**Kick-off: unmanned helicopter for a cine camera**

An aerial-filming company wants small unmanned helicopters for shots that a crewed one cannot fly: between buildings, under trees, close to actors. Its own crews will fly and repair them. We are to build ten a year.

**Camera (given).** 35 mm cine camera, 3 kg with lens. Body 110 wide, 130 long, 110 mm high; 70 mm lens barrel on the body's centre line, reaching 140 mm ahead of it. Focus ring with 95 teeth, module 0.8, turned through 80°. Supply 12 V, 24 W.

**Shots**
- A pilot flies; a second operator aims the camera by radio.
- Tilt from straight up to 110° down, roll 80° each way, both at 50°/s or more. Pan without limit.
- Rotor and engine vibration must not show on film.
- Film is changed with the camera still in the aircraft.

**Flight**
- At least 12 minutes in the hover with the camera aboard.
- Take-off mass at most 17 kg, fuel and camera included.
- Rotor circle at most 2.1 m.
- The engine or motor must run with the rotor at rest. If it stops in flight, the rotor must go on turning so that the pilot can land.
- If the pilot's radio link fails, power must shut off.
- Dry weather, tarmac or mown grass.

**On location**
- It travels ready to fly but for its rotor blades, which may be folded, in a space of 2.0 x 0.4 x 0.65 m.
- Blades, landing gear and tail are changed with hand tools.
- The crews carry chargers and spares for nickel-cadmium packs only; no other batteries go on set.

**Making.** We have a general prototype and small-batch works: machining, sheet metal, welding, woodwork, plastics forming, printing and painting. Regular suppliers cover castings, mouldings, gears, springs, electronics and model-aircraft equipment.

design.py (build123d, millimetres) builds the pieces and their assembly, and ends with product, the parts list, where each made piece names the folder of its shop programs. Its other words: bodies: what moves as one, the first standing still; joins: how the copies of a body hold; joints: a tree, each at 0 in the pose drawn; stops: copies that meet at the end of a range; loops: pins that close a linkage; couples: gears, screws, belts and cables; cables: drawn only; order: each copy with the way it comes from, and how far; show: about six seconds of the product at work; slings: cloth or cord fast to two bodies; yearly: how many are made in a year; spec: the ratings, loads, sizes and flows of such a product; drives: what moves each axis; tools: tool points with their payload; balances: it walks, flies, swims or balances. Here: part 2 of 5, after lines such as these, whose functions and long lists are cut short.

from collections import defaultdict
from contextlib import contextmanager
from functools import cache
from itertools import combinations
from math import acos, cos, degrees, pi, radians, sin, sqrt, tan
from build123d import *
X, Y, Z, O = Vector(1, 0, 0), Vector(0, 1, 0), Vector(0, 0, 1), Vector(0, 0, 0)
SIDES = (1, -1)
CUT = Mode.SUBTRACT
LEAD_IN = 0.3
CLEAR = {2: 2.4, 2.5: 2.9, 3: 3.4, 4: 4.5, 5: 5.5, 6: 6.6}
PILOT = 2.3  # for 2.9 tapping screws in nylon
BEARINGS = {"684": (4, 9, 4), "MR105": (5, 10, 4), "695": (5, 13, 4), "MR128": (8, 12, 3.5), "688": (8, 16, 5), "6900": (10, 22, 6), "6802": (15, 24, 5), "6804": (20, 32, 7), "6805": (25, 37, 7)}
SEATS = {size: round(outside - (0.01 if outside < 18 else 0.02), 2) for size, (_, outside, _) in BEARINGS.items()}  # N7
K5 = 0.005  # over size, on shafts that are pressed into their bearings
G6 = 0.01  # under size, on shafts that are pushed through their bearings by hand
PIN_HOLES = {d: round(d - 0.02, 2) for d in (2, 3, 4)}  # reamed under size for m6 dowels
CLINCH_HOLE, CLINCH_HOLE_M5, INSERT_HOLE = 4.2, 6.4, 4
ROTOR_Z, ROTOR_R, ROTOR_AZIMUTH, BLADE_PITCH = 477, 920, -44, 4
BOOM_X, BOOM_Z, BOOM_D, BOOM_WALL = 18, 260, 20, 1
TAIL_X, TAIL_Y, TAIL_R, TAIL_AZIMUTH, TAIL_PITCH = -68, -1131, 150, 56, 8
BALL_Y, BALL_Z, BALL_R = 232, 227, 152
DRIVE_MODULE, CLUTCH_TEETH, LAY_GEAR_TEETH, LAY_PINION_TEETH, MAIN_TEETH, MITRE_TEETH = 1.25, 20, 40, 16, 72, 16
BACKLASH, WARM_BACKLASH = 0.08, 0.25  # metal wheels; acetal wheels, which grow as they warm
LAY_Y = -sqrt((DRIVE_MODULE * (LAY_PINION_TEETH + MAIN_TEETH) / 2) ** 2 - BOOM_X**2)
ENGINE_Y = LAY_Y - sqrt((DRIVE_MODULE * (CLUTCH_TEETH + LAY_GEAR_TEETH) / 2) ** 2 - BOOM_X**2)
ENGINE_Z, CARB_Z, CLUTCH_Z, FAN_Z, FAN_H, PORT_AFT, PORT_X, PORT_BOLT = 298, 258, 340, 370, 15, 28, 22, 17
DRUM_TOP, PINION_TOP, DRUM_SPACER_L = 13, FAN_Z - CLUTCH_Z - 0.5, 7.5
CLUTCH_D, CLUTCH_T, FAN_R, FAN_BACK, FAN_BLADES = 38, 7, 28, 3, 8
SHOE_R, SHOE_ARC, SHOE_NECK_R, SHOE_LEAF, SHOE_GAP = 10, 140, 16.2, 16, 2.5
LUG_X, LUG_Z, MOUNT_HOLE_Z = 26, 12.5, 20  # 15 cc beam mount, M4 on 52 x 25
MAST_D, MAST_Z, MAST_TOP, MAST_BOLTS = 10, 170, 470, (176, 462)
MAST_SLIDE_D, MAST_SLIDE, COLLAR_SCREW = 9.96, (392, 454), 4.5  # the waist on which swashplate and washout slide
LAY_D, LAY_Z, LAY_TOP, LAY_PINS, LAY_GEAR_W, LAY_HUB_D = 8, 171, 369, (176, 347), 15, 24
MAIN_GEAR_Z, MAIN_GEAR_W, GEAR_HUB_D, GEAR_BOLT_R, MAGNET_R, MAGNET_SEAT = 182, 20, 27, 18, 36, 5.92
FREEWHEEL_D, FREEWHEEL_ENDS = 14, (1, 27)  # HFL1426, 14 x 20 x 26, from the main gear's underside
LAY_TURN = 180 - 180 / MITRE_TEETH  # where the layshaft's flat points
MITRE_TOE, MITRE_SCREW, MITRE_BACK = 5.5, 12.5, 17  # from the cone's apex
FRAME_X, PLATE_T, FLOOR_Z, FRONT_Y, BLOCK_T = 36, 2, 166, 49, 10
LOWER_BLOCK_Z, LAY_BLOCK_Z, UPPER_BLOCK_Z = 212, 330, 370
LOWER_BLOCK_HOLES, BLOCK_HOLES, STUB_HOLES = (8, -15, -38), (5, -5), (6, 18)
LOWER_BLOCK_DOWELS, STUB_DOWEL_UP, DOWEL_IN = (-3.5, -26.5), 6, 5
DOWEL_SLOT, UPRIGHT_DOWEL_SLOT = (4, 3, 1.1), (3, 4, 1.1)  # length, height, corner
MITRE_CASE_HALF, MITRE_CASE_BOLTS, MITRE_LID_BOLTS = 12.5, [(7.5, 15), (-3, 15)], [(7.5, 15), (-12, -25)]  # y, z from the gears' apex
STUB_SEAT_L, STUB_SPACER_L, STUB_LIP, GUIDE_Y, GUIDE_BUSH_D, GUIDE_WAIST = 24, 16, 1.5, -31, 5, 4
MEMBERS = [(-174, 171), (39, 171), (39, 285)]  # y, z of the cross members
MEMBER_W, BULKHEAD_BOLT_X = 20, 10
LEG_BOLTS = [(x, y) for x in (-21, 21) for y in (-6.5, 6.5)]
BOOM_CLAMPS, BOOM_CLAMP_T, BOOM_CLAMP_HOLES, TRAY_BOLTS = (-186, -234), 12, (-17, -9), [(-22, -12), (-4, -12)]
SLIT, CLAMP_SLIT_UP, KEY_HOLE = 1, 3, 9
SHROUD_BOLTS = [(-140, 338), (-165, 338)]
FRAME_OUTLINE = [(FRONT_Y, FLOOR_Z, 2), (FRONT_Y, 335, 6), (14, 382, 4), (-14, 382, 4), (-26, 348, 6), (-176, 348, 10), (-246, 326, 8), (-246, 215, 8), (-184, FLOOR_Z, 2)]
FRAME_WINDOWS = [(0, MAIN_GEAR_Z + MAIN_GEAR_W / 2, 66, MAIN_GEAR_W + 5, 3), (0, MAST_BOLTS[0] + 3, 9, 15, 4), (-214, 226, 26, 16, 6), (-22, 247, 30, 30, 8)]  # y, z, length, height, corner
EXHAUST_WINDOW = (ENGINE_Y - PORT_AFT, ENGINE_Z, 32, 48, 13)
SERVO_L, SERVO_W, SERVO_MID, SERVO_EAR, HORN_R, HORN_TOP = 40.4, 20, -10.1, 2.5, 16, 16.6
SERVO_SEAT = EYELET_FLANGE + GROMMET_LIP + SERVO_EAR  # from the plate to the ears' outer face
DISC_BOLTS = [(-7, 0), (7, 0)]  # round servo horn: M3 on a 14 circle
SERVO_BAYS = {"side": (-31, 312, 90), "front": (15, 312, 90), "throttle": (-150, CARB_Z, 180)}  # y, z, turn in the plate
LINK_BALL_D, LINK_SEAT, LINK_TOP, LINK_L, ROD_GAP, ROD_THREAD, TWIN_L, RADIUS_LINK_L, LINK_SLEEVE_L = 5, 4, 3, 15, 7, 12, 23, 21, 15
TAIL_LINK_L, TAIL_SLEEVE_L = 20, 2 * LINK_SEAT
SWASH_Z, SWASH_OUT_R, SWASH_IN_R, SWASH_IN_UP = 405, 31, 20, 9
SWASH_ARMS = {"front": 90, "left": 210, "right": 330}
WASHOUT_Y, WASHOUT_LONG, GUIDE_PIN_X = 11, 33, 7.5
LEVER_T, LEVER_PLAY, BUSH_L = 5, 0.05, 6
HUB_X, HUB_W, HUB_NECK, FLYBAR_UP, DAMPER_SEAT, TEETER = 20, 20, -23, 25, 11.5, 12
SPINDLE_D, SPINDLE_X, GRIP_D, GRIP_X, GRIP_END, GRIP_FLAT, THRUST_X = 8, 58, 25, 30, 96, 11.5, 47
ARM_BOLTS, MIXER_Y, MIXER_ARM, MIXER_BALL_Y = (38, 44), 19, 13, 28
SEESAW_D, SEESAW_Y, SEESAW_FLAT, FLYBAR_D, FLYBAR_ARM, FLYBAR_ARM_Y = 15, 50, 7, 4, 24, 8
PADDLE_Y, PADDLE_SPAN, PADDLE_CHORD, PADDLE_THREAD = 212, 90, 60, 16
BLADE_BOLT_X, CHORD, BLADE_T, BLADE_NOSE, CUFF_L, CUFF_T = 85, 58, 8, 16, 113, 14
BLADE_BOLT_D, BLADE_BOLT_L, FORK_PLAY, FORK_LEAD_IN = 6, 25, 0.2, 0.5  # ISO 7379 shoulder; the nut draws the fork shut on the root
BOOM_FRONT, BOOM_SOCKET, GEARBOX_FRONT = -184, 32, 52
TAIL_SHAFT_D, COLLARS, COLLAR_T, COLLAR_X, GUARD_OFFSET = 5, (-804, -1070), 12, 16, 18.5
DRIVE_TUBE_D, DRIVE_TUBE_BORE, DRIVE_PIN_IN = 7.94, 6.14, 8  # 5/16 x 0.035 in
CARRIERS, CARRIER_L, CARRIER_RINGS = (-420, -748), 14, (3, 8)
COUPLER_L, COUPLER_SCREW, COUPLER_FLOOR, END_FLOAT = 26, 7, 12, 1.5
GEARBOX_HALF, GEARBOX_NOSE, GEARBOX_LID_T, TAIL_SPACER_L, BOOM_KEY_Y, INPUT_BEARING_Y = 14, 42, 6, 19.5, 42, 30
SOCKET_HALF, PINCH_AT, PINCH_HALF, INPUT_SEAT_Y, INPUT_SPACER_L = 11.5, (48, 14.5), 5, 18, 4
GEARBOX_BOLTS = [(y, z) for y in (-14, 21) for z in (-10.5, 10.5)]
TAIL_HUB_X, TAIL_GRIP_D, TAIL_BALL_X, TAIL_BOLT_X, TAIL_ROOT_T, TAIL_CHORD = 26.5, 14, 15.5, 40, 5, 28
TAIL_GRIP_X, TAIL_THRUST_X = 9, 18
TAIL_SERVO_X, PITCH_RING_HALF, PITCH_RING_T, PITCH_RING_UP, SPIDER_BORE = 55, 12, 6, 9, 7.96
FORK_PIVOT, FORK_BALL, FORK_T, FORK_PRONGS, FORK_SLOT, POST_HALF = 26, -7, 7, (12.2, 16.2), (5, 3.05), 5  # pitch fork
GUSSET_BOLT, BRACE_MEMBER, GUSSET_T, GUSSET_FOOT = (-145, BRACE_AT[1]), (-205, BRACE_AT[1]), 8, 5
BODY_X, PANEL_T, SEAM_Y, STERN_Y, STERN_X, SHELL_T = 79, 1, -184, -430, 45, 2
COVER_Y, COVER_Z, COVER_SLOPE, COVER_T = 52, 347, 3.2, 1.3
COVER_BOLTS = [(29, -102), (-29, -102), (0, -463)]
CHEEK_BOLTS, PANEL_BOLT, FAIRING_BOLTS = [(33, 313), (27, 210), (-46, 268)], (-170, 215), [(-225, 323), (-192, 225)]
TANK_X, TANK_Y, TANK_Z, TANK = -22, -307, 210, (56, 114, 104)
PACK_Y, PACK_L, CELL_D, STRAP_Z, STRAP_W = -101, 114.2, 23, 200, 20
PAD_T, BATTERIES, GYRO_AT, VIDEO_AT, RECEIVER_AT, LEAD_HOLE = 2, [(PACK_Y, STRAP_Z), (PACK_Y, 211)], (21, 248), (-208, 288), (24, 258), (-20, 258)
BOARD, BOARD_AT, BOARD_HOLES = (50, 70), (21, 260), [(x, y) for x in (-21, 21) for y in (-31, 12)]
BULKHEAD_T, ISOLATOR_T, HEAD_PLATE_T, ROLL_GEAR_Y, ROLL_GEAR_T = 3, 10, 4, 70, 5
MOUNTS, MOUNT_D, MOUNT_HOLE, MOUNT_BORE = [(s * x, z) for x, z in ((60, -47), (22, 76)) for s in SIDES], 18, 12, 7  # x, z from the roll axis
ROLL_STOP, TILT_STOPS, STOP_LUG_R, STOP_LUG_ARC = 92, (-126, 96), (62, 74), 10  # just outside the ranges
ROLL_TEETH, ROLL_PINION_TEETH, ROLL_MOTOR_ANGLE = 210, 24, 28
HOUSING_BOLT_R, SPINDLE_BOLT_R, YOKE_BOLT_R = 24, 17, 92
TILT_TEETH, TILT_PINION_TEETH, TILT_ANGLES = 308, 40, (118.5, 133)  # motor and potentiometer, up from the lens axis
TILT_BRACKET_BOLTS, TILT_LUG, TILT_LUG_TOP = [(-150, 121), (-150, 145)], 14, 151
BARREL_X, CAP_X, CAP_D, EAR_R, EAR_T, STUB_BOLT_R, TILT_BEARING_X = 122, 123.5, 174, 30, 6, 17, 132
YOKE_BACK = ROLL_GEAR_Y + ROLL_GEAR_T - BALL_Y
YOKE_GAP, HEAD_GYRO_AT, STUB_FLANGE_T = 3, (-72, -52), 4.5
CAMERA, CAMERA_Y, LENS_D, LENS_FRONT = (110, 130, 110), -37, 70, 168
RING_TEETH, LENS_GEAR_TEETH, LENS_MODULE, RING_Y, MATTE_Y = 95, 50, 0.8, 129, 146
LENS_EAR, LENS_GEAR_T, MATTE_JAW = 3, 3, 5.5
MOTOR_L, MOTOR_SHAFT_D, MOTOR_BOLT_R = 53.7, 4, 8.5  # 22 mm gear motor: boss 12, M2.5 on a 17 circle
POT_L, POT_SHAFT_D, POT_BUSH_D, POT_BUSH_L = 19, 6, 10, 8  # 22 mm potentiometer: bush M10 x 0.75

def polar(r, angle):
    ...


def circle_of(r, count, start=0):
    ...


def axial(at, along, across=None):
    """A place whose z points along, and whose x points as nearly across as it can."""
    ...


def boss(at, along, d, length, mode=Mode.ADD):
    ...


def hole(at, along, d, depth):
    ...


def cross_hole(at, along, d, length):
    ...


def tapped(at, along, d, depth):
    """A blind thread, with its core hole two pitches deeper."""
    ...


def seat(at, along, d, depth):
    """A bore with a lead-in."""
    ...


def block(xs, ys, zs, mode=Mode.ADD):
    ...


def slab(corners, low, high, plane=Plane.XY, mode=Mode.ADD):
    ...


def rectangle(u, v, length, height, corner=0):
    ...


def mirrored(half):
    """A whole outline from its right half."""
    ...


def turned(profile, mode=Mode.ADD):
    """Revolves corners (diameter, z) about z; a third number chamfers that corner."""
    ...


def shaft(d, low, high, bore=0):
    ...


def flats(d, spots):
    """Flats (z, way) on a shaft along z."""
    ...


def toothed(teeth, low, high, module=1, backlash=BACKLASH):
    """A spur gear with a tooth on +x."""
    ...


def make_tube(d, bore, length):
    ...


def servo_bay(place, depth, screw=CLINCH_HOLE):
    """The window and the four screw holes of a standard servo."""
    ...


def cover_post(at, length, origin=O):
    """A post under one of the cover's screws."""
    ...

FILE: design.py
# ---------------------------------------------------------------- frame


def servo_in_plate(bay):
    y, z, turn = SERVO_BAYS[bay]
    return Pos(y, z) * Rot(0, 0, turn)


FRAME_BOLTS = {
    "Lower bearing block": [(y, LOWER_BLOCK_Z + BLOCK_T / 2) for y in LOWER_BLOCK_HOLES],
    "Layshaft block": [(LAY_Y + y, LAY_BLOCK_Z + BLOCK_T / 2) for y in BLOCK_HOLES],
    "Upper bearing block": [(y, UPPER_BLOCK_Z + BLOCK_T / 2) for y in BLOCK_HOLES],
    "Boom clamp": [(y - BOOM_CLAMP_T / 2, BOOM_Z + z) for y in BOOM_CLAMPS for z in BOOM_CLAMP_HOLES],
    "Rear member": [(MEMBERS[0][0] + y, MEMBERS[0][1]) for y in BLOCK_HOLES],
    "Front members": [(at + y, z) for at, z in MEMBERS[1:] for y in BLOCK_HOLES],
    "Brace member": [(BRACE_MEMBER[0] + y, BRACE_MEMBER[1]) for y in BLOCK_HOLES],
    "Engine mount": [(ENGINE_Y + 7, ENGINE_Z + s * MOUNT_HOLE_Z) for s in SIDES],
    "Stub block": [(LAY_Y - MITRE_BACK - y, BOOM_Z) for y in STUB_HOLES],
}
FRAME_DOWELS = {  # these set the gears' centre distances
    "Lower bearing block": [(y, LOWER_BLOCK_Z + BLOCK_T / 2) for y in LOWER_BLOCK_DOWELS],
    "Layshaft block": [(LAY_Y, LAY_BLOCK_Z + BLOCK_T / 2)],
    "Upper bearing block": [(0, UPPER_BLOCK_Z + BLOCK_T / 2)],
    "Engine mount": [(ENGINE_Y + 7, ENGINE_Z + z) for z in BLOCK_HOLES],
    "Stub block": [(LAY_Y - MITRE_BACK - y, BOOM_Z + STUB_DOWEL_UP) for y in STUB_HOLES],
}
SLOTTED_DOWELS = {  # the first dowel places the block; the second only keeps it from turning
    FRAME_DOWELS["Lower bearing block"][1]: DOWEL_SLOT,
    FRAME_DOWELS["Stub block"][1]: DOWEL_SLOT,
    FRAME_DOWELS["Engine mount"][1]: UPRIGHT_DOWEL_SLOT,
}
MITRE_CASE_SCREWS = [(LAY_Y + y, BOOM_Z + z) for y, z in MITRE_CASE_BOLTS]
KEY_HOLE_AT = (ENGINE_Y, CARB_Z - HORN_R)
STANDOFFS = [*CHEEK_BOLTS, PANEL_BOLT]
PLATE_NUTS = [*STANDOFFS, *FAIRING_BOLTS, GUSSET_BOLT]
BOARD_POSTS = [(BOARD_AT[0] - x, BOARD_AT[1] + y) for x, y in BOARD_HOLES]


def make_side_plate():
    """Left and right alike. Flat: x is the aircraft's y, y its z."""
    with BuildPart() as plate:
        slab(FRAME_OUTLINE, 0, PLATE_T)
        for window in [*FRAME_WINDOWS, EXHAUST_WINDOW]:
            slab(rectangle(*window), 0, PLATE_T, mode=CUT)
        for bay in SERVO_BAYS:
            servo_bay(servo_in_plate(bay), PLATE_T)
        with Locations(*sum(FRAME_BOLTS.values(), SHROUD_BOLTS + MITRE_CASE_SCREWS)):
            Hole(CLEAR[3] / 2)
        with Locations(*sum(FRAME_DOWELS.values(), [])):
            Hole(3 / 2)
        for at, slot in SLOTTED_DOWELS.items():
            slab(rectangle(*at, *slot), 0, PLATE_T, mode=CUT)
        with Locations(*PLATE_NUTS, *BOARD_POSTS):
            Hole(CLINCH_HOLE / 2)
        with Locations(KEY_HOLE_AT):  # a key reaches the throttle's ball
            Hole(KEY_HOLE / 2)
        for s in SIDES:
            slab(rectangle(PACK_Y + s * (PACK_L + 1) / 2, STRAP_Z, 3.2, STRAP_W + 3, 1.4), 0, PLATE_T, mode=CUT)
    return plate.part


FLOOR_HOLES = [(-60, 12), (68, -153)]  # camera cable, aerial
FLOOR_FITTINGS = [("Charge socket", (-66, -30)), ("Charge socket", (66, -30)), ("Glow socket", (14, -154)), ("Fuelling valve", (-14, -154)), ("Video aerial", (-68, -153))]


def make_floor():
    inner = BODY_X - PANEL_T - 0.3
    with BuildPart() as floor:
        slab(mirrored([(inner, SEAM_Y + 0.5, 2), (inner, FRONT_Y - 0.3, 2)]), 0, PLATE_T)
        with BuildSketch(), Locations((0, -67)), GridLocations(12, 38, 4, 4):  # lets the cooling air out, and no finger in
            SlotOverall(34, 9, rotation=90)
        extrude(amount=PLATE_T, mode=CUT)
        with Locations(*(at for _, at in FLOOR_FITTINGS)):
            Hole(8.4 / 2)
        with Locations(*[(x, at + y) for at, _ in MEMBERS[:2] for x, y in LEG_BOLTS]):
            Hole(CLEAR[3] / 2)
        with Locations(*FLOOR_HOLES):
            Hole(11 / 2)
    return floor.part


def side_threads(spots):
    for s in SIDES:
        for y, z in spots:
            tapped((s * FRAME_X, y, z), -X * s, 3, 7)


def dowel_hole(at, along):
    """Reamed, and ending in the drill's point."""
    depth = DOWEL_IN + 3
    hole(at, along, PIN_HOLES[3], depth)
    with Locations(axial(at, along) * Pos(Z * depth)):
        Cone(1.4, 0.1, 0.8, align=(Align.CENTER, Align.CENTER, Align.MIN), mode=CUT)


def side_dowel_holes(*spots):
    for s in SIDES:
        for y in spots:
            dowel_hole((s * FRAME_X, y, BLOCK_T / 2), -X * s)


def bearing_seat(at, along, size, through):
    """A seat whose shoulder bears on the outer ring only."""
    _, outside, width = BEARINGS[size]
    seat(at, along, SEATS[size], width)
    hole(at, along, outside - 2, through)


def make_cross_member():
    with BuildPart() as member:
        Box(2 * FRAME_X, MEMBER_W, BLOCK_T)
        side_threads([(y, 0) for y in BLOCK_HOLES])
        with Locations(*LEG_BOLTS):
            Hole(3 / 2)
        for s in SIDES:
            tapped((s * BULKHEAD_BOLT_X, MEMBER_W / 2, 0), -Y, 4, 11)
    return member.part


def make_lower_bearing_block():
    with BuildPart() as plate:
        slab([(FRAME_X, 16), (-FRAME_X, 16), (-FRAME_X, -44), (0, LAY_Y - 13, 6), (FRAME_X, LAY_Y - 13)], 0, BLOCK_T)
        bearing_seat(O, Z, "6900", BLOCK_T)
        bearing_seat((BOOM_X, LAY_Y), Z, "688", BLOCK_T)
        hole((-12, -28), Z, 12, BLOCK_T)  # lead of the speed sensor
        side_threads([(y, BLOCK_T / 2) for y in LOWER_BLOCK_HOLES])
        side_dowel_holes(*LOWER_BLOCK_DOWELS)
    return plate.part


def make_layshaft_block():
    with BuildPart() as bar:
        slab([(FRAME_X, 11), (-FRAME_X, 11), (-FRAME_X, -9), (6, -9, 5), (12, -11, 5), (FRAME_X, -11)], 0, BLOCK_T)
        bearing_seat((BOOM_X, 0, BLOCK_T), -Z, "688", BLOCK_T)
        side_threads([(y, BLOCK_T / 2) for y in BLOCK_HOLES])
        side_dowel_holes(0)
    return bar.part


def make_upper_bearing_block():
    """Its tongue carries the swashplate's guide."""
    with BuildPart() as bar:
        slab(mirrored([(9, GUIDE_Y), (14, -9, 5), (FRAME_X, -9), (FRAME_X, 9), (16, 9, 5), (9, 15, 5)]), 0, BLOCK_T)
        bearing_seat((0, 0, BLOCK_T), -Z, "6900", BLOCK_T)
        side_threads([(y, BLOCK_T / 2) for y in BLOCK_HOLES])
        side_dowel_holes(0)
        for x in BLOCK_HOLES:
            tapped((x, GUIDE_Y, BLOCK_T / 2), Y, 3, 7)
    return bar.part


def make_swash_guide():
    """A fork that keeps the swashplate's outer ring from turning."""
    gap = GUIDE_BUSH_D / 2 + 0.1
    with BuildPart() as guide:
        slab(mirrored([(9, -5, 2), (9, 10, 3), (6.5, 18, 5), (6.5, 47, 1.5), (gap, 47, 1.5), (gap, 14, 2.5)]), 0, PLATE_T)
        for x in BLOCK_HOLES:
            hole((x, 0), Z, CLEAR[3], PLATE_T)
    return guide.part


def make_guide_bush():
    """A spool that rides in the fork and slides on the swashplate's pin."""
    with BuildPart() as bush:
        shaft(8, -1, GUIDE_WAIST + 1, 3.1)
        add(make_tube(9, GUIDE_BUSH_D, GUIDE_WAIST), mode=CUT)
    return bush.part


def make_boom_clamp():
    """x across the frame, y up from the boom's axis; the screw draws the slit shut."""
    with BuildPart() as clamp:
        slab([(-FRAME_X, -22), (FRAME_X, -22), (FRAME_X, 13, 12), (-3, 13, 3), (-3, -4, 3.5), (-FRAME_X, -4)], 0, BOOM_CLAMP_T)
        seat((BOOM_X, 0, BOOM_CLAMP_T), -Z, BOOM_D, BOOM_CLAMP_T)
        block((-4, BOOM_X), (CLAMP_SLIT_UP - SLIT / 2, CLAMP_SLIT_UP + SLIT / 2), (0, BOOM_CLAMP_T), CUT)
        hole((2, CLAMP_SLIT_UP, BOOM_CLAMP_T / 2), Y, CLEAR[3], 10)
        tapped((2, CLAMP_SLIT_UP, BOOM_CLAMP_T / 2), -Y, 3, 8)
        side_threads([(y, BOOM_CLAMP_T / 2) for y in BOOM_CLAMP_HOLES])
        with Locations(*TRAY_BOLTS):
            Hole(3 / 2)
    return clamp.part


def make_stub_block():
    """Both bearings of the stub shaft sit in one bore, with a spacer between them."""
    with BuildPart() as housing:
        slab([(FRAME_X - BOOM_X, -10), (FRAME_X - BOOM_X, 10), (-9, 10, 6), (-9, -10, 6)], 0, STUB_SEAT_L + STUB_LIP)
        seat(O, Z, SEATS["695"], STUB_SEAT_L)
        hole(O, Z, 11, STUB_SEAT_L + STUB_LIP)
        for z in STUB_HOLES:
            tapped((FRAME_X - BOOM_X, 0, z), -X, 3, 7)
            dowel_hole((FRAME_X - BOOM_X, STUB_DOWEL_UP, z), -X)
    return housing.part


def make_mitre_case(side):
    """Right half (1) or lid (-1) of the grease-filled case of the take-off gears. About their apex: x is the aircraft's y, y its z."""
    low, high = (0, FRAME_X - BOOM_X) if side > 0 else (-MITRE_CASE_HALF, 0)
    inside = MITRE_CASE_HALF - SHELL_T
    with BuildPart() as case:
        slab([(-MITRE_BACK, -29, 3), (MITRE_CASE_HALF, -29, 8), (MITRE_CASE_HALF, 19, 3), (-9, 19, 3), (-MITRE_BACK, 12, 2)], low, high)
        slab([(1.5 - MITRE_BACK, -21, 2), (inside, -21, 2), (inside, inside, 2), (1.5 - MITRE_BACK, inside, 2)], -inside, inside, mode=CUT)
        cross_hole(O, Y, LAY_D + 0.6, 60)
        hole(O, -X, 14, MITRE_BACK)
        for at in MITRE_LID_BOLTS:
            hole(at, Z * side, *((PILOT, 8) if side > 0 else (CLEAR[3], MITRE_CASE_HALF)))
        for at in MITRE_CASE_BOLTS * (side > 0):
            hole((*at, high), -Z, PILOT, 10)
        hole((CHEEK_BOLTS[2][0] - LAY_Y, CHEEK_BOLTS[2][1] - BOOM_Z, FRAME_X - BOOM_X), -Z, 7.5, 5)  # clears a nut in the side plate
    return case.part


def make_engine_mount():
    """x outward from the crankshaft, y along it; the engine's lug lies on z = 0."""
    with BuildPart() as mount:
        block((21.5, FRAME_X), (-25, 25), (0, 14))
        for s in SIDES:
            hole((LUG_X, s * LUG_Z), Z, 4, 14)
            tapped((FRAME_X, s * MOUNT_HOLE_Z, 7), -X, 3, 7)
        for y in BLOCK_HOLES:
            dowel_hole((FRAME_X, y, 7), -X)
    return mount.part


def angle_section(shelf, flange, low, high):
    """2 mm sheet bent square along y: the shelf on z = 0 toward +x, the flange on x = 0."""
    slab([(0, 0, 2 * PLATE_T), (shelf, 0), (shelf, PLATE_T), (PLATE_T, PLATE_T, PLATE_T), (PLATE_T, flange), (0, flange)], -high, -low, Plane.XZ)


TRAY = axial((0, BOOM_CLAMPS[1] - BOOM_CLAMP_T, TANK_Z - PAD_T - PLATE_T), Z, -Y)
TRAY_SIZE = (100, 48, -35, 4)  # shelf, flange, from, to
TRAY_HOLES = [(x, BOOM_Z + z - TRAY.position.Z) for x, z in TRAY_BOLTS]


def make_tank_tray():
    with BuildPart() as tray:
        angle_section(*TRAY_SIZE)
        for y, z in TRAY_HOLES:
            hole((0, y, z), X, CLEAR[3], PLATE_T)
    return tray.part


def make_head_board():
    with BuildPart() as board:
        block((-BOARD[0] / 2, BOARD[0] / 2), (-BOARD[1] / 2, BOARD[1] / 2), (0, 1.6))
        with Locations(*BOARD_HOLES):
            Hole(3.2 / 2)
    return board.part


# ---------------------------------------------------------------- clutch, cooling and gears


def make_clutch():
    """Two leading shoes, each on a leaf, swing out against the lining from 4200 rpm."""
    with BuildPart() as clutch:
        turned([(8, 0), (CLUTCH_D, 0, LEAD_IN), (CLUTCH_D, CLUTCH_T, LEAD_IN), (14, CLUTCH_T), (14, 11.5), (10.5, 11.5), (10.5, 12), (8, 12)])
        with BuildSketch():
            for turn in (0, 180):
                with BuildLine(mode=Mode.PRIVATE):
                    arcs = [CenterArc((0, 0), r, turn - SHOE_ARC, span) for r, span in ((SHOE_R, SHOE_ARC), (SHOE_NECK_R, SHOE_LEAF))]
                for arc in arcs:
                    SlotArc(arc, SHOE_GAP)
                for angle, reach in ((turn, CLUTCH_D), (turn - SHOE_ARC, SHOE_NECK_R)):
                    SlotCenterPoint(polar((SHOE_R + reach) / 2, angle), polar(reach, angle), SHOE_GAP)
        extrude(amount=CLUTCH_T, mode=CUT)
    return clutch.part


def make_clutch_drum():
    with BuildPart() as drum:
        turned([(41, 0.5), (44, 0.5, LEAD_IN), (44, 10, 1), (26, 10), (26, DRUM_TOP, LEAD_IN), (20, DRUM_TOP, LEAD_IN), (20, 8), (41, 8)])
    return drum.part


def make_clutch_pinion():
    with BuildPart() as pinion:
        toothed(CLUTCH_TEETH, DRUM_TOP, PINION_TOP, DRIVE_MODULE)
        turned([(0, 8), (20.04, 8, LEAD_IN), (20.04, DRUM_TOP), (0, DRUM_TOP)])
        bearing_seat((0, 0, PINION_TOP), -Z, "688", PINION_TOP)
        seat((0, 0, 8), Z, SEATS["688"], 9)
    return pinion.part


def make_fan():
    with BuildPart() as fan:
        turned([(8, -0.5), (10.5, -0.5), (10.5, 1), (2 * FAN_R, 1), (2 * FAN_R, FAN_BACK), (16, FAN_BACK), (16, FAN_H), (8, FAN_H)])
        with BuildSketch(Plane.XY.offset(FAN_BACK)), PolarLocations(21, FAN_BLADES):
            SlotOverall(13, 2)
        extrude(amount=FAN_H - FAN_BACK)
    return fan.part


def make_starter_cone():
    with BuildPart() as cone:
        turned([(8, 0), (22, 0, LEAD_IN), (22, 3), (14, 11), (8, 11)])
        with PolarLocations(7.5, 2):  # for a pin spanner: 8 N m clamp the clutch on the engine's knurled drive washer
            Hole(3 / 2)
    return cone.part


def make_fan_shroud():
    """About the crankshaft, z from the fan's underside: the air is led aft and down over the cylinder."""
    top, duct, low = FAN_H + 1, 25, ENGINE_Z - FAN_Z - 12
    with BuildPart() as shroud:
        for s, at in zip(SIDES, COVER_BOLTS):
            cover_post(at, 26, ENGINE_AT + Z * FAN_Z)
            slab([(s * 16, 26), (s * 24, 20), (s * 33, 35), (s * 26, 39)], top - 3, top + SHELL_T)
        for wall, mode in ((SHELL_T, Mode.ADD), (0, CUT)):
            boss((0, 0, 1), Z, 2 * (FAN_R + 4 + wall), top - 1 + wall, mode)
            slab([(-10, 1), (-10, top + wall), (-52, top + wall, 20), (-89 - wall, -8 + wall, 20), (-89 - wall, low), (-30 + wall, low), (-30 + wall, 1)], -duct - wall, duct + wall, Plane.YZ, mode)
        block((-duct - 3, duct + 3), (-47, 0), (low - 1, low + 38), CUT)  # over the exhaust port
        hole((0, -88, ENGINE_Z - FAN_Z), -Y, 14, 4)  # to the glow plug
        for s in SIDES:
            for y, z in SHROUD_BOLTS:
                boss((s * FRAME_X, y - ENGINE_Y, z - FAN_Z), -X * s, 8, FRAME_X - duct - 1)
                hole((s * FRAME_X, y - ENGINE_Y, z - FAN_Z), -X * s, PILOT, 9)
        hole((0, 0, top), Z, 42, SHELL_T)
        with Locations(Z):  # a lip round the fan keeps the air in
            add(make_tube(2 * FAN_R + 9, 2 * FAN_R + 2, SHELL_T))
    return shroud.part


def make_lay_gear():
    """z from the upper bearing. Its teeth see 16 MPa at full power."""
    foot = LAY_BLOCK_Z + BLOCK_T
    top = LAY_TOP - foot
    with BuildPart() as gear:
        toothed(LAY_GEAR_TEETH, top - LAY_GEAR_W, top, DRIVE_MODULE, WARM_BACKLASH)
        turned([(0, 0), (10.5, 0), (10.5, 1), (LAY_HUB_D, 1, LEAD_IN), (LAY_HUB_D, top - LAY_GEAR_W), (0, top - LAY_GEAR_W)])
        seat(O, Z, LAY_D, top)
        cross_hole((0, 0, LAY_PINS[1] - foot), Y, 3, LAY_HUB_D)
    return gear.part


def make_lay_pinion():
    """Pinned below its teeth, where the layshaft carries no bending."""
    top, low = LOWER_BLOCK_Z - LAY_Z, MAIN_GEAR_Z - 1 - LAY_Z
    with BuildPart() as pinion:
        toothed(LAY_PINION_TEETH, low, low + MAIN_GEAR_W + 2, DRIVE_MODULE)
        turned([(0, 0), (16, 0, LEAD_IN), (16, top - 1, LEAD_IN), (10.5, top - 1), (10.5, top), (0, top)])
        seat((0, 0, top), -Z, LAY_D, top)
        cross_hole((0, 0, LAY_PINS[0] - LAY_Z), X, 3, 16)
    return pinion.part


LAY_AT, ENGINE_AT = Vector(BOOM_X, LAY_Y), Vector(0, ENGINE_Y)
LAY_PIN_WAYS = (-LAY_AT.normalized(), Z.cross(ENGINE_AT - LAY_AT).normalized())
LAY_HOLE_WAYS, LAY_FLATS = [way.rotate(Axis.Z, -LAY_TURN) for way in LAY_PIN_WAYS], [(BOOM_Z - MITRE_SCREW - LAY_Z, X)]


def make_layshaft():
    with BuildPart() as layshaft:
        shaft(LAY_D - G6, 0, LAY_TOP - LAY_Z)
        flats(LAY_D, LAY_FLATS)
        for z, way in zip(LAY_PINS, LAY_HOLE_WAYS):
            cross_hole((0, 0, z - LAY_Z), way, PIN_HOLES[3], 2 * LAY_D)
    return layshaft.part


MAST_FLATS = [(UPPER_BLOCK_Z + BLOCK_T + COLLAR_SCREW - MAST_Z, Y)]


def make_mast():
    with BuildPart() as mast:
        shaft(MAST_D - G6, 0, MAST_TOP - MAST_Z)
        with Locations(Z * (MAST_SLIDE[0] - MAST_Z)):
            add(make_tube(2 * MAST_D, MAST_SLIDE_D, MAST_SLIDE[1] - MAST_SLIDE[0]), mode=CUT)
        flats(MAST_D, MAST_FLATS)
        for z, turn in zip(MAST_BOLTS, (0, ROTOR_AZIMUTH)):
            cross_hole((0, 0, z - MAST_Z), polar(1, turn + 90), 3.1, 2 * MAST_D)
    return mast.part


def make_main_gear():
    """Its teeth see 17 MPa in the hover, 21 at the rated torque."""
    with BuildPart() as gear:
        toothed(MAIN_TEETH, 0, MAIN_GEAR_W, DRIVE_MODULE, WARM_BACKLASH)
        seat((0, 0, MAIN_GEAR_W), -Z, GEAR_HUB_D, MAIN_GEAR_W)
        with PolarLocations(GEAR_BOLT_R, 4, 45):
            Hole(CLEAR[3] / 2)
        with PolarLocations(31, 6, 30):
            Hole(14 / 2)
        for at in circle_of(MAGNET_R, 2):
            hole((*at, MAIN_GEAR_W), -Z, MAGNET_SEAT, 3.6)
    return gear.part


def make_gear_hub():
    """Its bore is the R6 that an HFL1426 roller clutch asks in aluminium; it hangs on the cup by its lip."""
    flange, lip = MAIN_GEAR_W + 5, FREEWHEEL_ENDS[1]
    with BuildPart() as hub:
        turned([(19.96, 0.5, LEAD_IN), (GEAR_HUB_D - 0.05, 0.5, LEAD_IN), (GEAR_HUB_D - 0.05, MAIN_GEAR_W), (44, MAIN_GEAR_W, LEAD_IN), (44, flange, LEAD_IN), (GEAR_HUB_D, flange), (GEAR_HUB_D, lip + 1.5, LEAD_IN), (17.5, lip + 1.5), (17.5, lip), (19.96, lip)])
        with PolarLocations(GEAR_BOLT_R, 4, 45):
            Hole(3 / 2)
    return hub.part


def make_mast_collar():
    with BuildPart() as collar:
        turned([(MAST_D, 0, LEAD_IN), (13.5, 0), (13.5, 1), (20, 1, LEAD_IN), (20, 8, LEAD_IN), (MAST_D, 8)])
        hole((0, 0, COLLAR_SCREW), X, 3, 10)
    return collar.part


def make_plain_shaft(name):
    with BuildPart() as plain:
        shaft(TAIL_SHAFT_D + K5 * (name == "Tail shaft"), 0, SHAFTS[name])
        flats(TAIL_SHAFT_D, SHAFT_FLATS[name])
    return plain.part


def make_coupler():
    """Holds a gear's shaft against its bearings; the drive shaft's pin slides in its slot."""
    with BuildPart() as coupler:
        turned([(TAIL_SHAFT_D, 0, LEAD_IN), (7, 0), (7, 3), (13, 3, LEAD_IN), (13, COUPLER_L, LEAD_IN), (8, COUPLER_L, 1), (8, COUPLER_FLOOR), (TAIL_SHAFT_D, COUPLER_FLOOR)])
        block((-7, 7), (-1.55, 1.55), (COUPLER_L - 9, COUPLER_L), CUT)
        hole((0, 0, COUPLER_SCREW), X, 3, 7)
    return coupler.part


# ---------------------------------------------------------------- swashplate and rotor head


def make_swash_outer():
    lug = SWASH_OUT_R - LINK_SEAT
    with BuildPart() as ring:
        with BuildSketch(Plane.XY.offset(-4.5)) as plan:
            Circle(21)
            for angle in [*SWASH_ARMS.values(), 270]:
                with Locations(Rot(0, 0, angle) * Pos(lug / 2, 0)):
                    Rectangle(lug, 7)
            fillet([v for v in plan.vertices() if Vector(v.X, v.Y).length < 22], 3.5)
        extrude(amount=8)
        bearing_seat((0, 0, 3.5), -Z, "6805", 8)
        for angle in SWASH_ARMS.values():
            tapped(polar(lug, angle), polar(-1, angle), 2, 4)
        hole((0, -lug, 0), Y, PIN_HOLES[3], 10)
    return ring.part


def make_swash_inner():
    rim = SWASH_IN_R - LINK_SEAT
    with BuildPart() as ring:
        turned([(18.96, -3.5, LEAD_IN), (25.015, -3.5, LEAD_IN), (25.015, 3.5), (28.5, 3.5), (28.5, 5), (2 * rim, 5, LEAD_IN), (2 * rim, 13, LEAD_IN), (17.5, 13), (17.5, SWASH_IN_UP + 3), (18.96, SWASH_IN_UP + 3)])
        for way in (X, Y):
            cross_hole((0, 0, SWASH_IN_UP), way, 2, 2 * rim)
    return ring.part


def make_washout_slider():
    with BuildPart() as slider:
        slab(rectangle(0, 0, 22, 2 * WASHOUT_Y, 4), -6, 6)
        seat((0, 0, 6), -Z, MAST_D, 12)
        cross_hole(O, Y, 3, 2 * WASHOUT_Y)
        for s in SIDES:
            cross_hole((s * GUIDE_PIN_X, 0), Z, 2.2, 12)
    return slider.part


def make_lever(short, long):
    """A mixing or washout lever with an M2 thread at each end."""
    with BuildPart() as lever:
        slab([(short + 3, -2.8, 2.5), (short + 3, 2.8, 2.5), (0, 5, 8), (-long - 3, 2.8, 2.5), (-long - 3, -2.8, 2.5), (0, -5, 8)], 0, LEVER_T)
        seat((0, 0, LEVER_T), -Z, 5, LEVER_T)
        for x in (short, -long):
            hole((x, 0), Z, 2, LEVER_T)
    return lever.part


def make_pivot_bush():
    with BuildPart() as bush:
        turned([(3.1, 0), (4.95, 0, 0.2), (4.95, LEVER_T + 2 * LEVER_PLAY), (7, LEVER_T + 2 * LEVER_PLAY), (7, BUSH_L), (3.1, BUSH_L)])
    return bush.part

def make_rotor_hub():
    """The seesaw stops on the edges of the saddle between the ears."""
    ear, half = SEESAW_FLAT + LEVER_PLAY, HUB_W / 2
    saddle = round(FLYBAR_UP - SEESAW_D / 2 / cos(radians(TEETER)) - half * tan(radians(TEETER)), 1)
    with BuildPart() as hub:
        slab(mirrored([(11, HUB_NECK, 1), (11, -9, 3.5), (HUB_X, -9, 1), (HUB_X, 9, 1), (ear + LEVER_T, 9, 3.5), (ear + LEVER_T, FLYBAR_UP + 6, 2), (ear, FLYBAR_UP + 6, 1), (ear, saddle, 3.5)]), -half, half, Plane.XZ)
        cross_hole(O, X, SPINDLE_D + 1, 2 * HUB_X)
        seat((0, 0, HUB_NECK), Z, MAST_D, MAST_TOP - ROTOR_Z - HUB_NECK)
        cross_hole((0, 0, MAST_BOLTS[1] - ROTOR_Z), Y, 3.1, HUB_W)
        cross_hole((0, 0, FLYBAR_UP), X, 5, 2 * HUB_X)
        for s in SIDES:
            seat((s * HUB_X, 0, 0), -X * s, DAMPER_SEAT, 6)  # three damper rings, squeezed 12 per cent
            hole((s * GUIDE_PIN_X, 0, HUB_NECK), Z, PIN_HOLES[2], 7)
    return hub.part


def make_spindle():
    with BuildPart() as spindle:
        shaft(SPINDLE_D, -SPINDLE_X, SPINDLE_X)
        for s in SIDES:
            tapped((0, 0, s * SPINDLE_X), -Z * s, 5, 11)
    return spindle.part


FORK_X = BLADE_BOLT_X - 19


def blade_fork(root, low, high):
    """A slot along x for a blade's root, with a lead-in."""
    half = (root + FORK_PLAY) / 2
    slab(mirrored([(half, low), (half, high - FORK_LEAD_IN), (half + FORK_LEAD_IN, high)]), -GRIP_D, GRIP_D, Plane.YZ, CUT)


def make_blade_grip():
    """z runs out along the blade from the mast, x toward the leading edge."""
    with BuildPart() as grip:
        turned([(SEATS["688"], GRIP_X, LEAD_IN), (GRIP_D, GRIP_X, 1), (GRIP_D, GRIP_END, 2), (16, GRIP_END, LEAD_IN), (16, THRUST_X), (13, THRUST_X), (13, GRIP_X + 5), (SEATS["688"], GRIP_X + 5)])
        blade_fork(CUFF_T, FORK_X, GRIP_END)
        block((GRIP_FLAT, 13), (-13, 13), (GRIP_X, GRIP_END), CUT)
        for s in SIDES:
            block((-13, 13), (s * GRIP_FLAT, s * 13), (GRIP_X, GRIP_END), CUT)
        cross_hole((0, 0, BLADE_BOLT_X), Y, BLADE_BOLT_D, GRIP_D)
        for z in ARM_BOLTS:
            hole((0, 0, z), X, 3, GRIP_FLAT)
    return grip.part


def make_pitch_arm():
    face, end = MIXER_Y - LEVER_PLAY, ARM_BOLTS[1] + 5
    with BuildPart() as arm:
        slab([(-5, 13, 1), (GRIP_X - 2, 13, 4), (GRIP_X + 2, GRIP_FLAT, 1), (end, GRIP_FLAT, 1), (end, GRIP_FLAT + 5, 1), (GRIP_X + 2, GRIP_FLAT + 5, 4), (GRIP_X - 8, face, 4), (-5, face, 1)], -4, 4)
        hole(O, Y, 3, face)
        for x in ARM_BOLTS:
            hole((x, 0), Y, CLEAR[3], face)
    return arm.part


def make_seesaw():
    """z along the flybar, x along its pivot."""
    with BuildPart() as seesaw:
        turned([(5, -SEESAW_Y), (12, -SEESAW_Y, LEAD_IN), (12, -40), (SEESAW_D, -34), (SEESAW_D, 34), (12, 40), (12, SEESAW_Y, LEAD_IN), (5, SEESAW_Y)])
        for s in SIDES:
            seat((0, 0, s * SEESAW_Y), -Z * s, SEATS["684"], BEARINGS["684"][2])
            block((s * SEESAW_FLAT, s * 9), (-8, 8), (-SEESAW_Y, SEESAW_Y), CUT)
            hole((0, 0, s * MIXER_BALL_Y), -X * s, 2, 8)
        cross_hole(O, X, 3, 16)
    return seesaw.part


def make_rod(d, length):
    with BuildPart() as rod:
        boss(O, Z, d, length)
    return rod.part


FLYBAR_L, FLYBAR_THREAD = 2 * (PADDLE_Y + PADDLE_THREAD), PADDLE_THREAD + 4
FLYBAR_FLATS = [(FLYBAR_L / 2 + s * (SEESAW_Y + 5), X * s) for s in SIDES]


def make_flybar():
    with BuildPart() as flybar:
        boss(O, Z, FLYBAR_D, FLYBAR_L)
        flats(FLYBAR_D, FLYBAR_FLATS)
    return flybar.part


def make_flybar_arm():
    """It reaches in to the teeter axis, so that teeter hardly turns the paddles."""
    inner, outer = SEESAW_Y + 0.5, SEESAW_Y + 9
    with BuildPart() as arm:
        slab([(6, inner, 1), (6, outer, 2), (-FLYBAR_ARM - 3, outer, 10), (-FLYBAR_ARM - 3, FLYBAR_ARM_Y, 1), (-FLYBAR_ARM + 3, FLYBAR_ARM_Y, 1), (-FLYBAR_ARM + 3, inner, 5)], -3.5, 3.5)
        hole(O, Y, FLYBAR_D + 0.1, outer)
        hole((0, SEESAW_Y + 5), X, 3, 6)
        tapped((-FLYBAR_ARM, FLYBAR_ARM_Y), Y, 2, 4)
    return arm.part


# ---------------------------------------------------------------- tail drive

DRIVE_SHAFT_REAR = TAIL_Y + INPUT_BEARING_Y + COUPLER_FLOOR + END_FLOAT
DRIVE_SHAFT_L = round(LAY_Y - MITRE_BACK - STUB_SEAT_L - COUPLER_FLOOR - END_FLOAT - DRIVE_SHAFT_REAR)
DRIVE_PINS = (DRIVE_PIN_IN, DRIVE_SHAFT_L - DRIVE_PIN_IN)
SHAFTS = {"Stub shaft": 47, "Input shaft": 36, "Tail shaft": 109}
TAIL_SHAFT_END = GEARBOX_HALF + 4
SHAFT_FLATS = {
    "Stub shaft": [(MITRE_SCREW - MITRE_TOE, X), (MITRE_BACK + STUB_SEAT_L + COUPLER_SCREW - MITRE_TOE, X)],
    "Input shaft": [(MITRE_SCREW - MITRE_TOE, X), (INPUT_BEARING_Y + COUPLER_SCREW - MITRE_TOE, Y)],
    "Tail shaft": [(TAIL_SHAFT_END + MITRE_SCREW, X), (TAIL_SHAFT_END + BOOM_X - TAIL_X, X)],
}
TAIL_FLAT, TAIL_GRIP_END = 6.5, TAIL_BOLT_X + 7
SPIDER_UP = TAIL_LINK_L + (TAIL_FLAT + LINK_SEAT) * sin(radians(TAIL_PITCH))
FORK_OUT = BOOM_X - TAIL_X - SPIDER_UP - PITCH_RING_UP - PITCH_RING_T / 2


def make_drive_shaft():
    """On its two carriers it whirls at 11000 rpm, and it runs at 6500."""
    with BuildPart() as tube:
        add(make_tube(DRIVE_TUBE_D, DRIVE_TUBE_BORE, DRIVE_SHAFT_L))
        for z in DRIVE_PINS:
            cross_hole(Z * z, X, 3, 2 * DRIVE_TUBE_D)
    return tube.part


def make_shaft_carrier():
    """Two O-rings, squeezed 13 per cent, hold it in the boom's raw bore."""
    with BuildPart() as carrier:
        shaft(BOOM_D - 2 * BOOM_WALL - 0.5, 0, CARRIER_L)
        bearing_seat(Z * CARRIER_L, -Z, "MR128", CARRIER_L)
        with Locations(*(Z * (z - 1) for z in CARRIER_RINGS)):
            add(make_tube(BOOM_D, 15.4, 2), mode=CUT)
    return carrier.part


GEAR_POCKET = [(MITRE_BACK + 0.1, -10, 4.2), (MITRE_BACK + 0.1, 10, 4.2), (-11, 10, 9), (-11, -10, 9)]
SOCKET_SLIT = GEARBOX_FRONT - 16


def make_tail_gearbox():
    """About the gears' apex: z runs along the tail shaft toward the lid, x toward the boom, which its slit socket grips."""
    half, (pinch_x, pinch_z) = GEARBOX_HALF, PINCH_AT
    with BuildPart() as case:
        slab([(INPUT_BEARING_Y, -half), (INPUT_BEARING_Y, half), (-18, half, 5), (-18, -half, 5)], -half, half)
        block((INPUT_BEARING_Y, GEARBOX_FRONT), (-half, half), (-SOCKET_HALF, SOCKET_HALF))
        block((2 * pinch_x - GEARBOX_FRONT, GEARBOX_FRONT), (-PINCH_HALF, PINCH_HALF), (-pinch_z - 3.5, pinch_z + 3.5))
        boss((0, 0, -half), -Z, 18, GEARBOX_NOSE - half)
        slab(rectangle(FORK_PIVOT, 0, 7, 2 * POST_HALF, 1), -round(FORK_OUT + 3.5), -half)  # post of the pitch fork
        cross_hole((FORK_PIVOT, 0, -FORK_OUT), Y, 3, 2 * POST_HALF)
        slab(GEAR_POCKET, -10, half, mode=CUT)
        hole(O, -Z, SEATS["695"], MITRE_BACK + TAIL_SPACER_L + 4)
        hole(O, -Z, 11, GEARBOX_NOSE)
        seat((GEARBOX_FRONT, 0, 0), -X, BOOM_D, GEARBOX_FRONT - INPUT_BEARING_Y)
        hole((INPUT_SEAT_Y, 0, 0), X, SEATS["695"], INPUT_BEARING_Y - INPUT_SEAT_Y)
        hole(O, X, 11, INPUT_SEAT_Y)
        block((SOCKET_SLIT, GEARBOX_FRONT), (-SLIT / 2, SLIT / 2), (-2 * half, 2 * half), CUT)
        hole((BOOM_KEY_Y, 0, 0), -Y, 3, half)
        for s in SIDES:
            hole((pinch_x, 0, s * pinch_z), -Y, CLEAR[3], PINCH_HALF)
            hole((pinch_x, 0, s * pinch_z), Y, 3, PINCH_HALF)
        for at in GEARBOX_BOLTS:
            tapped((*at, half), -Z, 3, 7)
    return case.part


def make_gearbox_lid():
    with BuildPart() as lid:
        slab([(26, -GEARBOX_HALF, 3), (26, GEARBOX_HALF, 3), (-18, GEARBOX_HALF, 5), (-18, -GEARBOX_HALF, 5)], 0, GEARBOX_LID_T)
        bearing_seat(O, Z, "695", 4.6)
        with Locations(*GEARBOX_BOLTS):
            Hole(CLEAR[3] / 2)
    return lid.part


TAIL_ROD_Z = BOOM_Z - FORK_PRONGS[1] - LINK_SEAT
TAIL_SERVO = axial((TAIL_SERVO_X, TAIL_Y + FORK_BALL + HORN_R, TAIL_ROD_Z + LINK_SEAT + HORN_TOP), -Z, -Y)
SERVO_BRACKET = Pos(BOOM_X + GEARBOX_HALF + GEARBOX_LID_T, TAIL_Y, TAIL_SERVO.position.Z - SERVO_SEAT - PLATE_T)
BRACKET_SIZE = (32, 20.5, -19, 49)  # shelf, flange, from, to
BRACKET_HOLES = [(y, BOOM_Z + z - SERVO_BRACKET.position.Z) for y, z in GEARBOX_BOLTS if z > 0]
BRACKET_BAY = Pos(TAIL_SERVO_X - SERVO_BRACKET.position.X, FORK_BALL + HORN_R) * Rot(0, 0, -90)


def make_tail_servo_bracket():
    with BuildPart() as bracket:
        angle_section(*BRACKET_SIZE)
        servo_bay(BRACKET_BAY, PLATE_T)
        for y, z in BRACKET_HOLES:
            hole((0, y, z), X, CLEAR[3], PLATE_T)
    return bracket.part


def make_tail_hub():
    """z along the blades, x along the shaft."""
    shoulder = TAIL_GRIP_X - 0.1
    half = [(12, 7.5, 1), (6.5, 7.5), (6.5, shoulder), (4.99, shoulder), (4.99, TAIL_HUB_X, LEAD_IN), (0, TAIL_HUB_X)]
    with BuildPart() as hub:
        turned([(c[0], -c[1], *c[2:]) for c in reversed(half)] + half)
        for s in SIDES:
            tapped((0, 0, s * TAIL_HUB_X), -Z * s, 3, 8.5)
        cross_hole(O, X, TAIL_SHAFT_D, 12)
        hole(O, Y, 3, 6)
    return hub.part


def make_tail_grip():
    """z runs out along the blade, x toward the leading edge."""
    with BuildPart() as grip:
        turned([(SEATS["MR105"], TAIL_GRIP_X, LEAD_IN), (TAIL_GRIP_D, TAIL_GRIP_X, LEAD_IN), (TAIL_GRIP_D, TAIL_GRIP_END, 1), (10.02, TAIL_GRIP_END, LEAD_IN), (10.02, TAIL_THRUST_X), (7.2, TAIL_THRUST_X), (7.2, TAIL_GRIP_X + 4), (SEATS["MR105"], TAIL_GRIP_X + 4)])
        blade_fork(TAIL_ROOT_T, TAIL_BOLT_X - 9, TAIL_GRIP_END)
        block((TAIL_FLAT, 8), (-8, 8), (0, TAIL_GRIP_END), CUT)
        for s in SIDES:
            block((-8, 8), (s * TAIL_FLAT, s * 8), (0, TAIL_GRIP_END), CUT)
        cross_hole((0, 0, TAIL_BOLT_X), Y, 3.1, TAIL_GRIP_D)
        hole((0, 0, TAIL_BALL_X), X, 2, 7)
    return grip.part


def make_pitch_sleeve():
    """z = 0 is the middle of the spider; the flange holds the pitch ring's bearing."""
    with BuildPart() as sleeve:
        turned([(5.05, -2.5), (8 + K5, -2.5, LEAD_IN), (8 + K5, PITCH_RING_UP + 5), (10.5, PITCH_RING_UP + 5), (10.5, PITCH_RING_UP + 6.5, LEAD_IN), (5.05, PITCH_RING_UP + 6.5, LEAD_IN)])
    return sleeve.part


def make_pitch_spider():
    face, reach = TAIL_BALL_X - LINK_SEAT, TAIL_FLAT + LINK_SEAT
    half = [(face, -6.5, 5), (face, reach + 3, 1), (face - 6, reach + 3, 2), (face - 6, 6.5, 3.2)]
    with BuildPart() as spider:
        slab(half + [(-x, -y, r) for x, y, r in half], -2.5, 2.5)
        boss(O, Z, 10.5, PITCH_RING_UP)
        seat(Z * PITCH_RING_UP, -Z, SPIDER_BORE, PITCH_RING_UP + 2.5)
        for s in SIDES:
            hole((s * face, s * reach), -X * s, 2, 6)
    return spider.part


def make_pitch_ring():
    with BuildPart() as ring:
        slab(rectangle(0, 0, 21, 2 * PITCH_RING_HALF, 7), 0, PITCH_RING_T)
        bearing_seat(O, Z, "688", PITCH_RING_T)
        cross_hole(Z * PITCH_RING_T / 2, Y, PIN_HOLES[3], 2 * PITCH_RING_HALF)
    return ring.part


def make_pitch_fork():
    """Pushes the pitch ring by both of its pins, in line with the shaft. About the shaft: x toward the boom, y up."""
    (inner, outer), ear, back, end = FORK_PRONGS, POST_HALF + LEVER_PLAY, FORK_PIVOT - 6, FORK_PIVOT + 4.5
    half = lambda s, tip: [(x, s * y, r) for x, y, r in ((back, ear, 2.2), (end, ear, 1), (end, ear + LEVER_T, 1), (back, ear + LEVER_T, 2.2), (back - 3, outer, 4), (tip, outer, 1), (tip, inner, 1), (14, inner, 3))]
    with BuildPart() as fork:
        slab(half(1, -5) + half(-1, FORK_BALL - 3)[::-1], -FORK_T / 2, FORK_T / 2)
        cross_hole(X * FORK_PIVOT, Y, 5, 2 * outer)
        with BuildSketch(Plane.XZ):
            SlotOverall(*FORK_SLOT)
        extrude(amount=outer, both=True, mode=CUT)
        hole((FORK_BALL, -outer), Y, 2, outer - inner)
    return fork.part


# ---------------------------------------------------------------- head mount, roll and tilt drives; plates: x across, y up from the roll axis, z aft

ROLL_DRIVES = [polar((ROLL_TEETH + ROLL_PINION_TEETH) / 2, 90 + s * ROLL_MOTOR_ANGLE) for s in SIDES]  # motor, potentiometer
TILT_DRIVES = [polar((TILT_TEETH + TILT_PINION_TEETH) / 2, angle) for angle in TILT_ANGLES]
BULKHEAD_BOLTS = [(s * BULKHEAD_BOLT_X, z - BALL_Z) for s in SIDES for _, z in MEMBERS[1:]]
MOTOR_BOLTS = circle_of(MOTOR_BOLT_R, 2)
ROLL_STOP_PINS = [polar(YOKE_BOLT_R, 90 - s * (ROLL_STOP + degrees(3 / YOKE_BOLT_R))) for s in SIDES]


def drive_seats(motor, potentiometer):
    """The motor's pilot bore and two screws, countersunk from z = 0, and the thread for the potentiometer's bush."""
    hole(motor, Z, 12.1, HEAD_PLATE_T)
    with Locations(*(axial(Vector(motor) + Vector(bolt), -Z) for bolt in MOTOR_BOLTS)):
        CounterSinkHole(CLEAR[2.5] / 2, 5.6 / 2, HEAD_PLATE_T, 90)
    hole(potentiometer, Z, POT_BUSH_D, HEAD_PLATE_T)


def make_bulkhead():
    inner = BODY_X - PANEL_T - 0.3
    with BuildPart() as bulkhead:
        slab(mirrored([(inner, FLOOR_Z - PLATE_T - BALL_Z, 2), (inner, COVER_Z - 1 - BALL_Z, 2)]), 0, BULKHEAD_T)
        hole(O, Z, 62, BULKHEAD_T)
        for x, y in ROLL_DRIVES:
            slab(rectangle(x, y + 10, 30, 50, 14), 0, BULKHEAD_T, mode=CUT)
        with Locations(*MOUNTS):
            Hole(MOUNT_HOLE / 2)
        with Locations(*BULKHEAD_BOLTS):
            Hole(CLEAR[4] / 2)
    return bulkhead.part


def make_head_plate():
    with BuildPart() as plate:
        slab(mirrored([(98, -61, 8), (98, 98, 8), (70, 120, 8)]), 0, HEAD_PLATE_T)
        hole(O, Z, 38.2, HEAD_PLATE_T)
        with PolarLocations(HOUSING_BOLT_R, 4, 45):
            Hole(3 / 2)
        with Locations(*MOUNTS):
            Hole(CLINCH_HOLE_M5 / 2)
        with Locations(*ROLL_STOP_PINS):
            Hole(PIN_HOLES[3] / 2)
        drive_seats(*ROLL_DRIVES)
    return plate.part


ROLL_HOUSING_L = 28


def make_roll_housing():
    with BuildPart() as housing:
        turned([(0, 0), (38, 0, LEAD_IN), (38, HEAD_PLATE_T), (56, HEAD_PLATE_T, LEAD_IN), (56, 8, LEAD_IN), (38, 8), (38, ROLL_HOUSING_L, LEAD_IN), (0, ROLL_HOUSING_L)])
        bearing_seat(O, Z, "6804", ROLL_HOUSING_L)
        bearing_seat((0, 0, ROLL_HOUSING_L), -Z, "6804", ROLL_HOUSING_L)
        with PolarLocations(HOUSING_BOLT_R, 4, 45):
            Hole(CLEAR[3] / 2)
    return housing.part


def make_roll_spindle():
    """z = 0 is the shoulder on the front bearing."""
    with BuildPart() as spindle:
        turned([(14, -8), (19.95, -8, LEAD_IN), (19.95, -4), (44, -4, LEAD_IN), (44, -0.5, LEAD_IN), (23.5, -0.5), (23.5, 0), (20, 0), (20, ROLL_HOUSING_L - 0.2, LEAD_IN), (6, ROLL_HOUSING_L - 0.2), (6, 18), (14, 18)])
        with PolarLocations(SPINDLE_BOLT_R, 6):
            Hole(3 / 2)
    return spindle.part


def make_roll_gear():
    """The rim-toothed plate; the yoke sits on z = 0."""
    with BuildPart() as gear:
        toothed(ROLL_TEETH, 0, ROLL_GEAR_T)
        hole(O, Z, 20, ROLL_GEAR_T)
        with PolarLocations(60, 6, 30):
            Hole(48 / 2)
        with PolarLocations(YOKE_BOLT_R, 6):
            Hole(4 / 2)
        hole((0, YOKE_BOLT_R), Z, PIN_HOLES[3], ROLL_GEAR_T)
        with Locations(*(axial(at, -Z) for at in circle_of(SPINDLE_BOLT_R, 6))):
            CounterSinkHole(CLEAR[3] / 2, 6.75 / 2, ROLL_GEAR_T, 90)
    return gear.part


def make_head_pinion(teeth, width, bore, hub=4):
    with BuildPart() as pinion:
        toothed(teeth, hub, hub + width)
        turned([(0, 0), (bore + 7, 0, LEAD_IN), (bore + 7, hub), (0, hub)])
        seat(O, Z, bore, hub + width)
        hole(Z * hub / 2, X, 2.5, bore + 2)
    return pinion.part


def make_tilt_bracket():
    """Flat: x is the ball's y, y its -z; the pinions lie beyond z = 0."""
    spot = lambda r, angle, corner: (*polar(r, -angle), corner)
    motor = TILT_ANGLES[0]
    with BuildPart() as bracket:
        slab([spot(160, motor - 5.5, 10), spot(189, motor - 5, 12), (YOKE_BACK, -TILT_LUG_TOP, 4), (YOKE_BACK, -115, 2), (-116, -115, 6)], 0, HEAD_PLATE_T)
        drive_seats(*((y, -z) for y, z in TILT_DRIVES))
        for y, z in TILT_BRACKET_BOLTS:
            hole((y, -z), Z, CLEAR[5], HEAD_PLATE_T)  # wide on M4, to set the mesh
    return bracket.part


def make_tilt_stub():
    """Hollow for the camera's cable, grooved for a DIN 471 circlip; z = 0 lies on the shell's ear."""
    shoulder = TILT_BEARING_X - BARREL_X
    groove = shoulder + BEARINGS["6802"][2]
    with BuildPart() as stub:
        turned([(10, -5), (15, -5, LEAD_IN), (15, 0), (44, 0, LEAD_IN), (44, STUB_FLANGE_T, LEAD_IN), (17.5, STUB_FLANGE_T), (17.5, shoulder), (15, shoulder), (15, groove + 3, LEAD_IN), (10, groove + 3, LEAD_IN)])
        with Locations(Z * groove):
            add(make_tube(16, 14.3, 1.1), mode=CUT)
        with PolarLocations(STUB_BOLT_R, 3):
            Hole(3 / 2)
    return stub.part


def make_lens_gear():
    """Screwed to the servo's round horn."""
    with BuildPart() as gear:
        toothed(LENS_GEAR_TEETH, 0, LENS_GEAR_T, LENS_MODULE)
        hole(O, Z, 5.5, LENS_GEAR_T)
        with Locations(*((*at, LENS_GEAR_T) for at in DISC_BOLTS)):
            CounterSinkHole(CLEAR[3] / 2, 6.75 / 2, LENS_GEAR_T, 90)
    return gear.part


CAMERA_PLAN = rectangle(0, CAMERA_Y, *CAMERA[:2], 12)
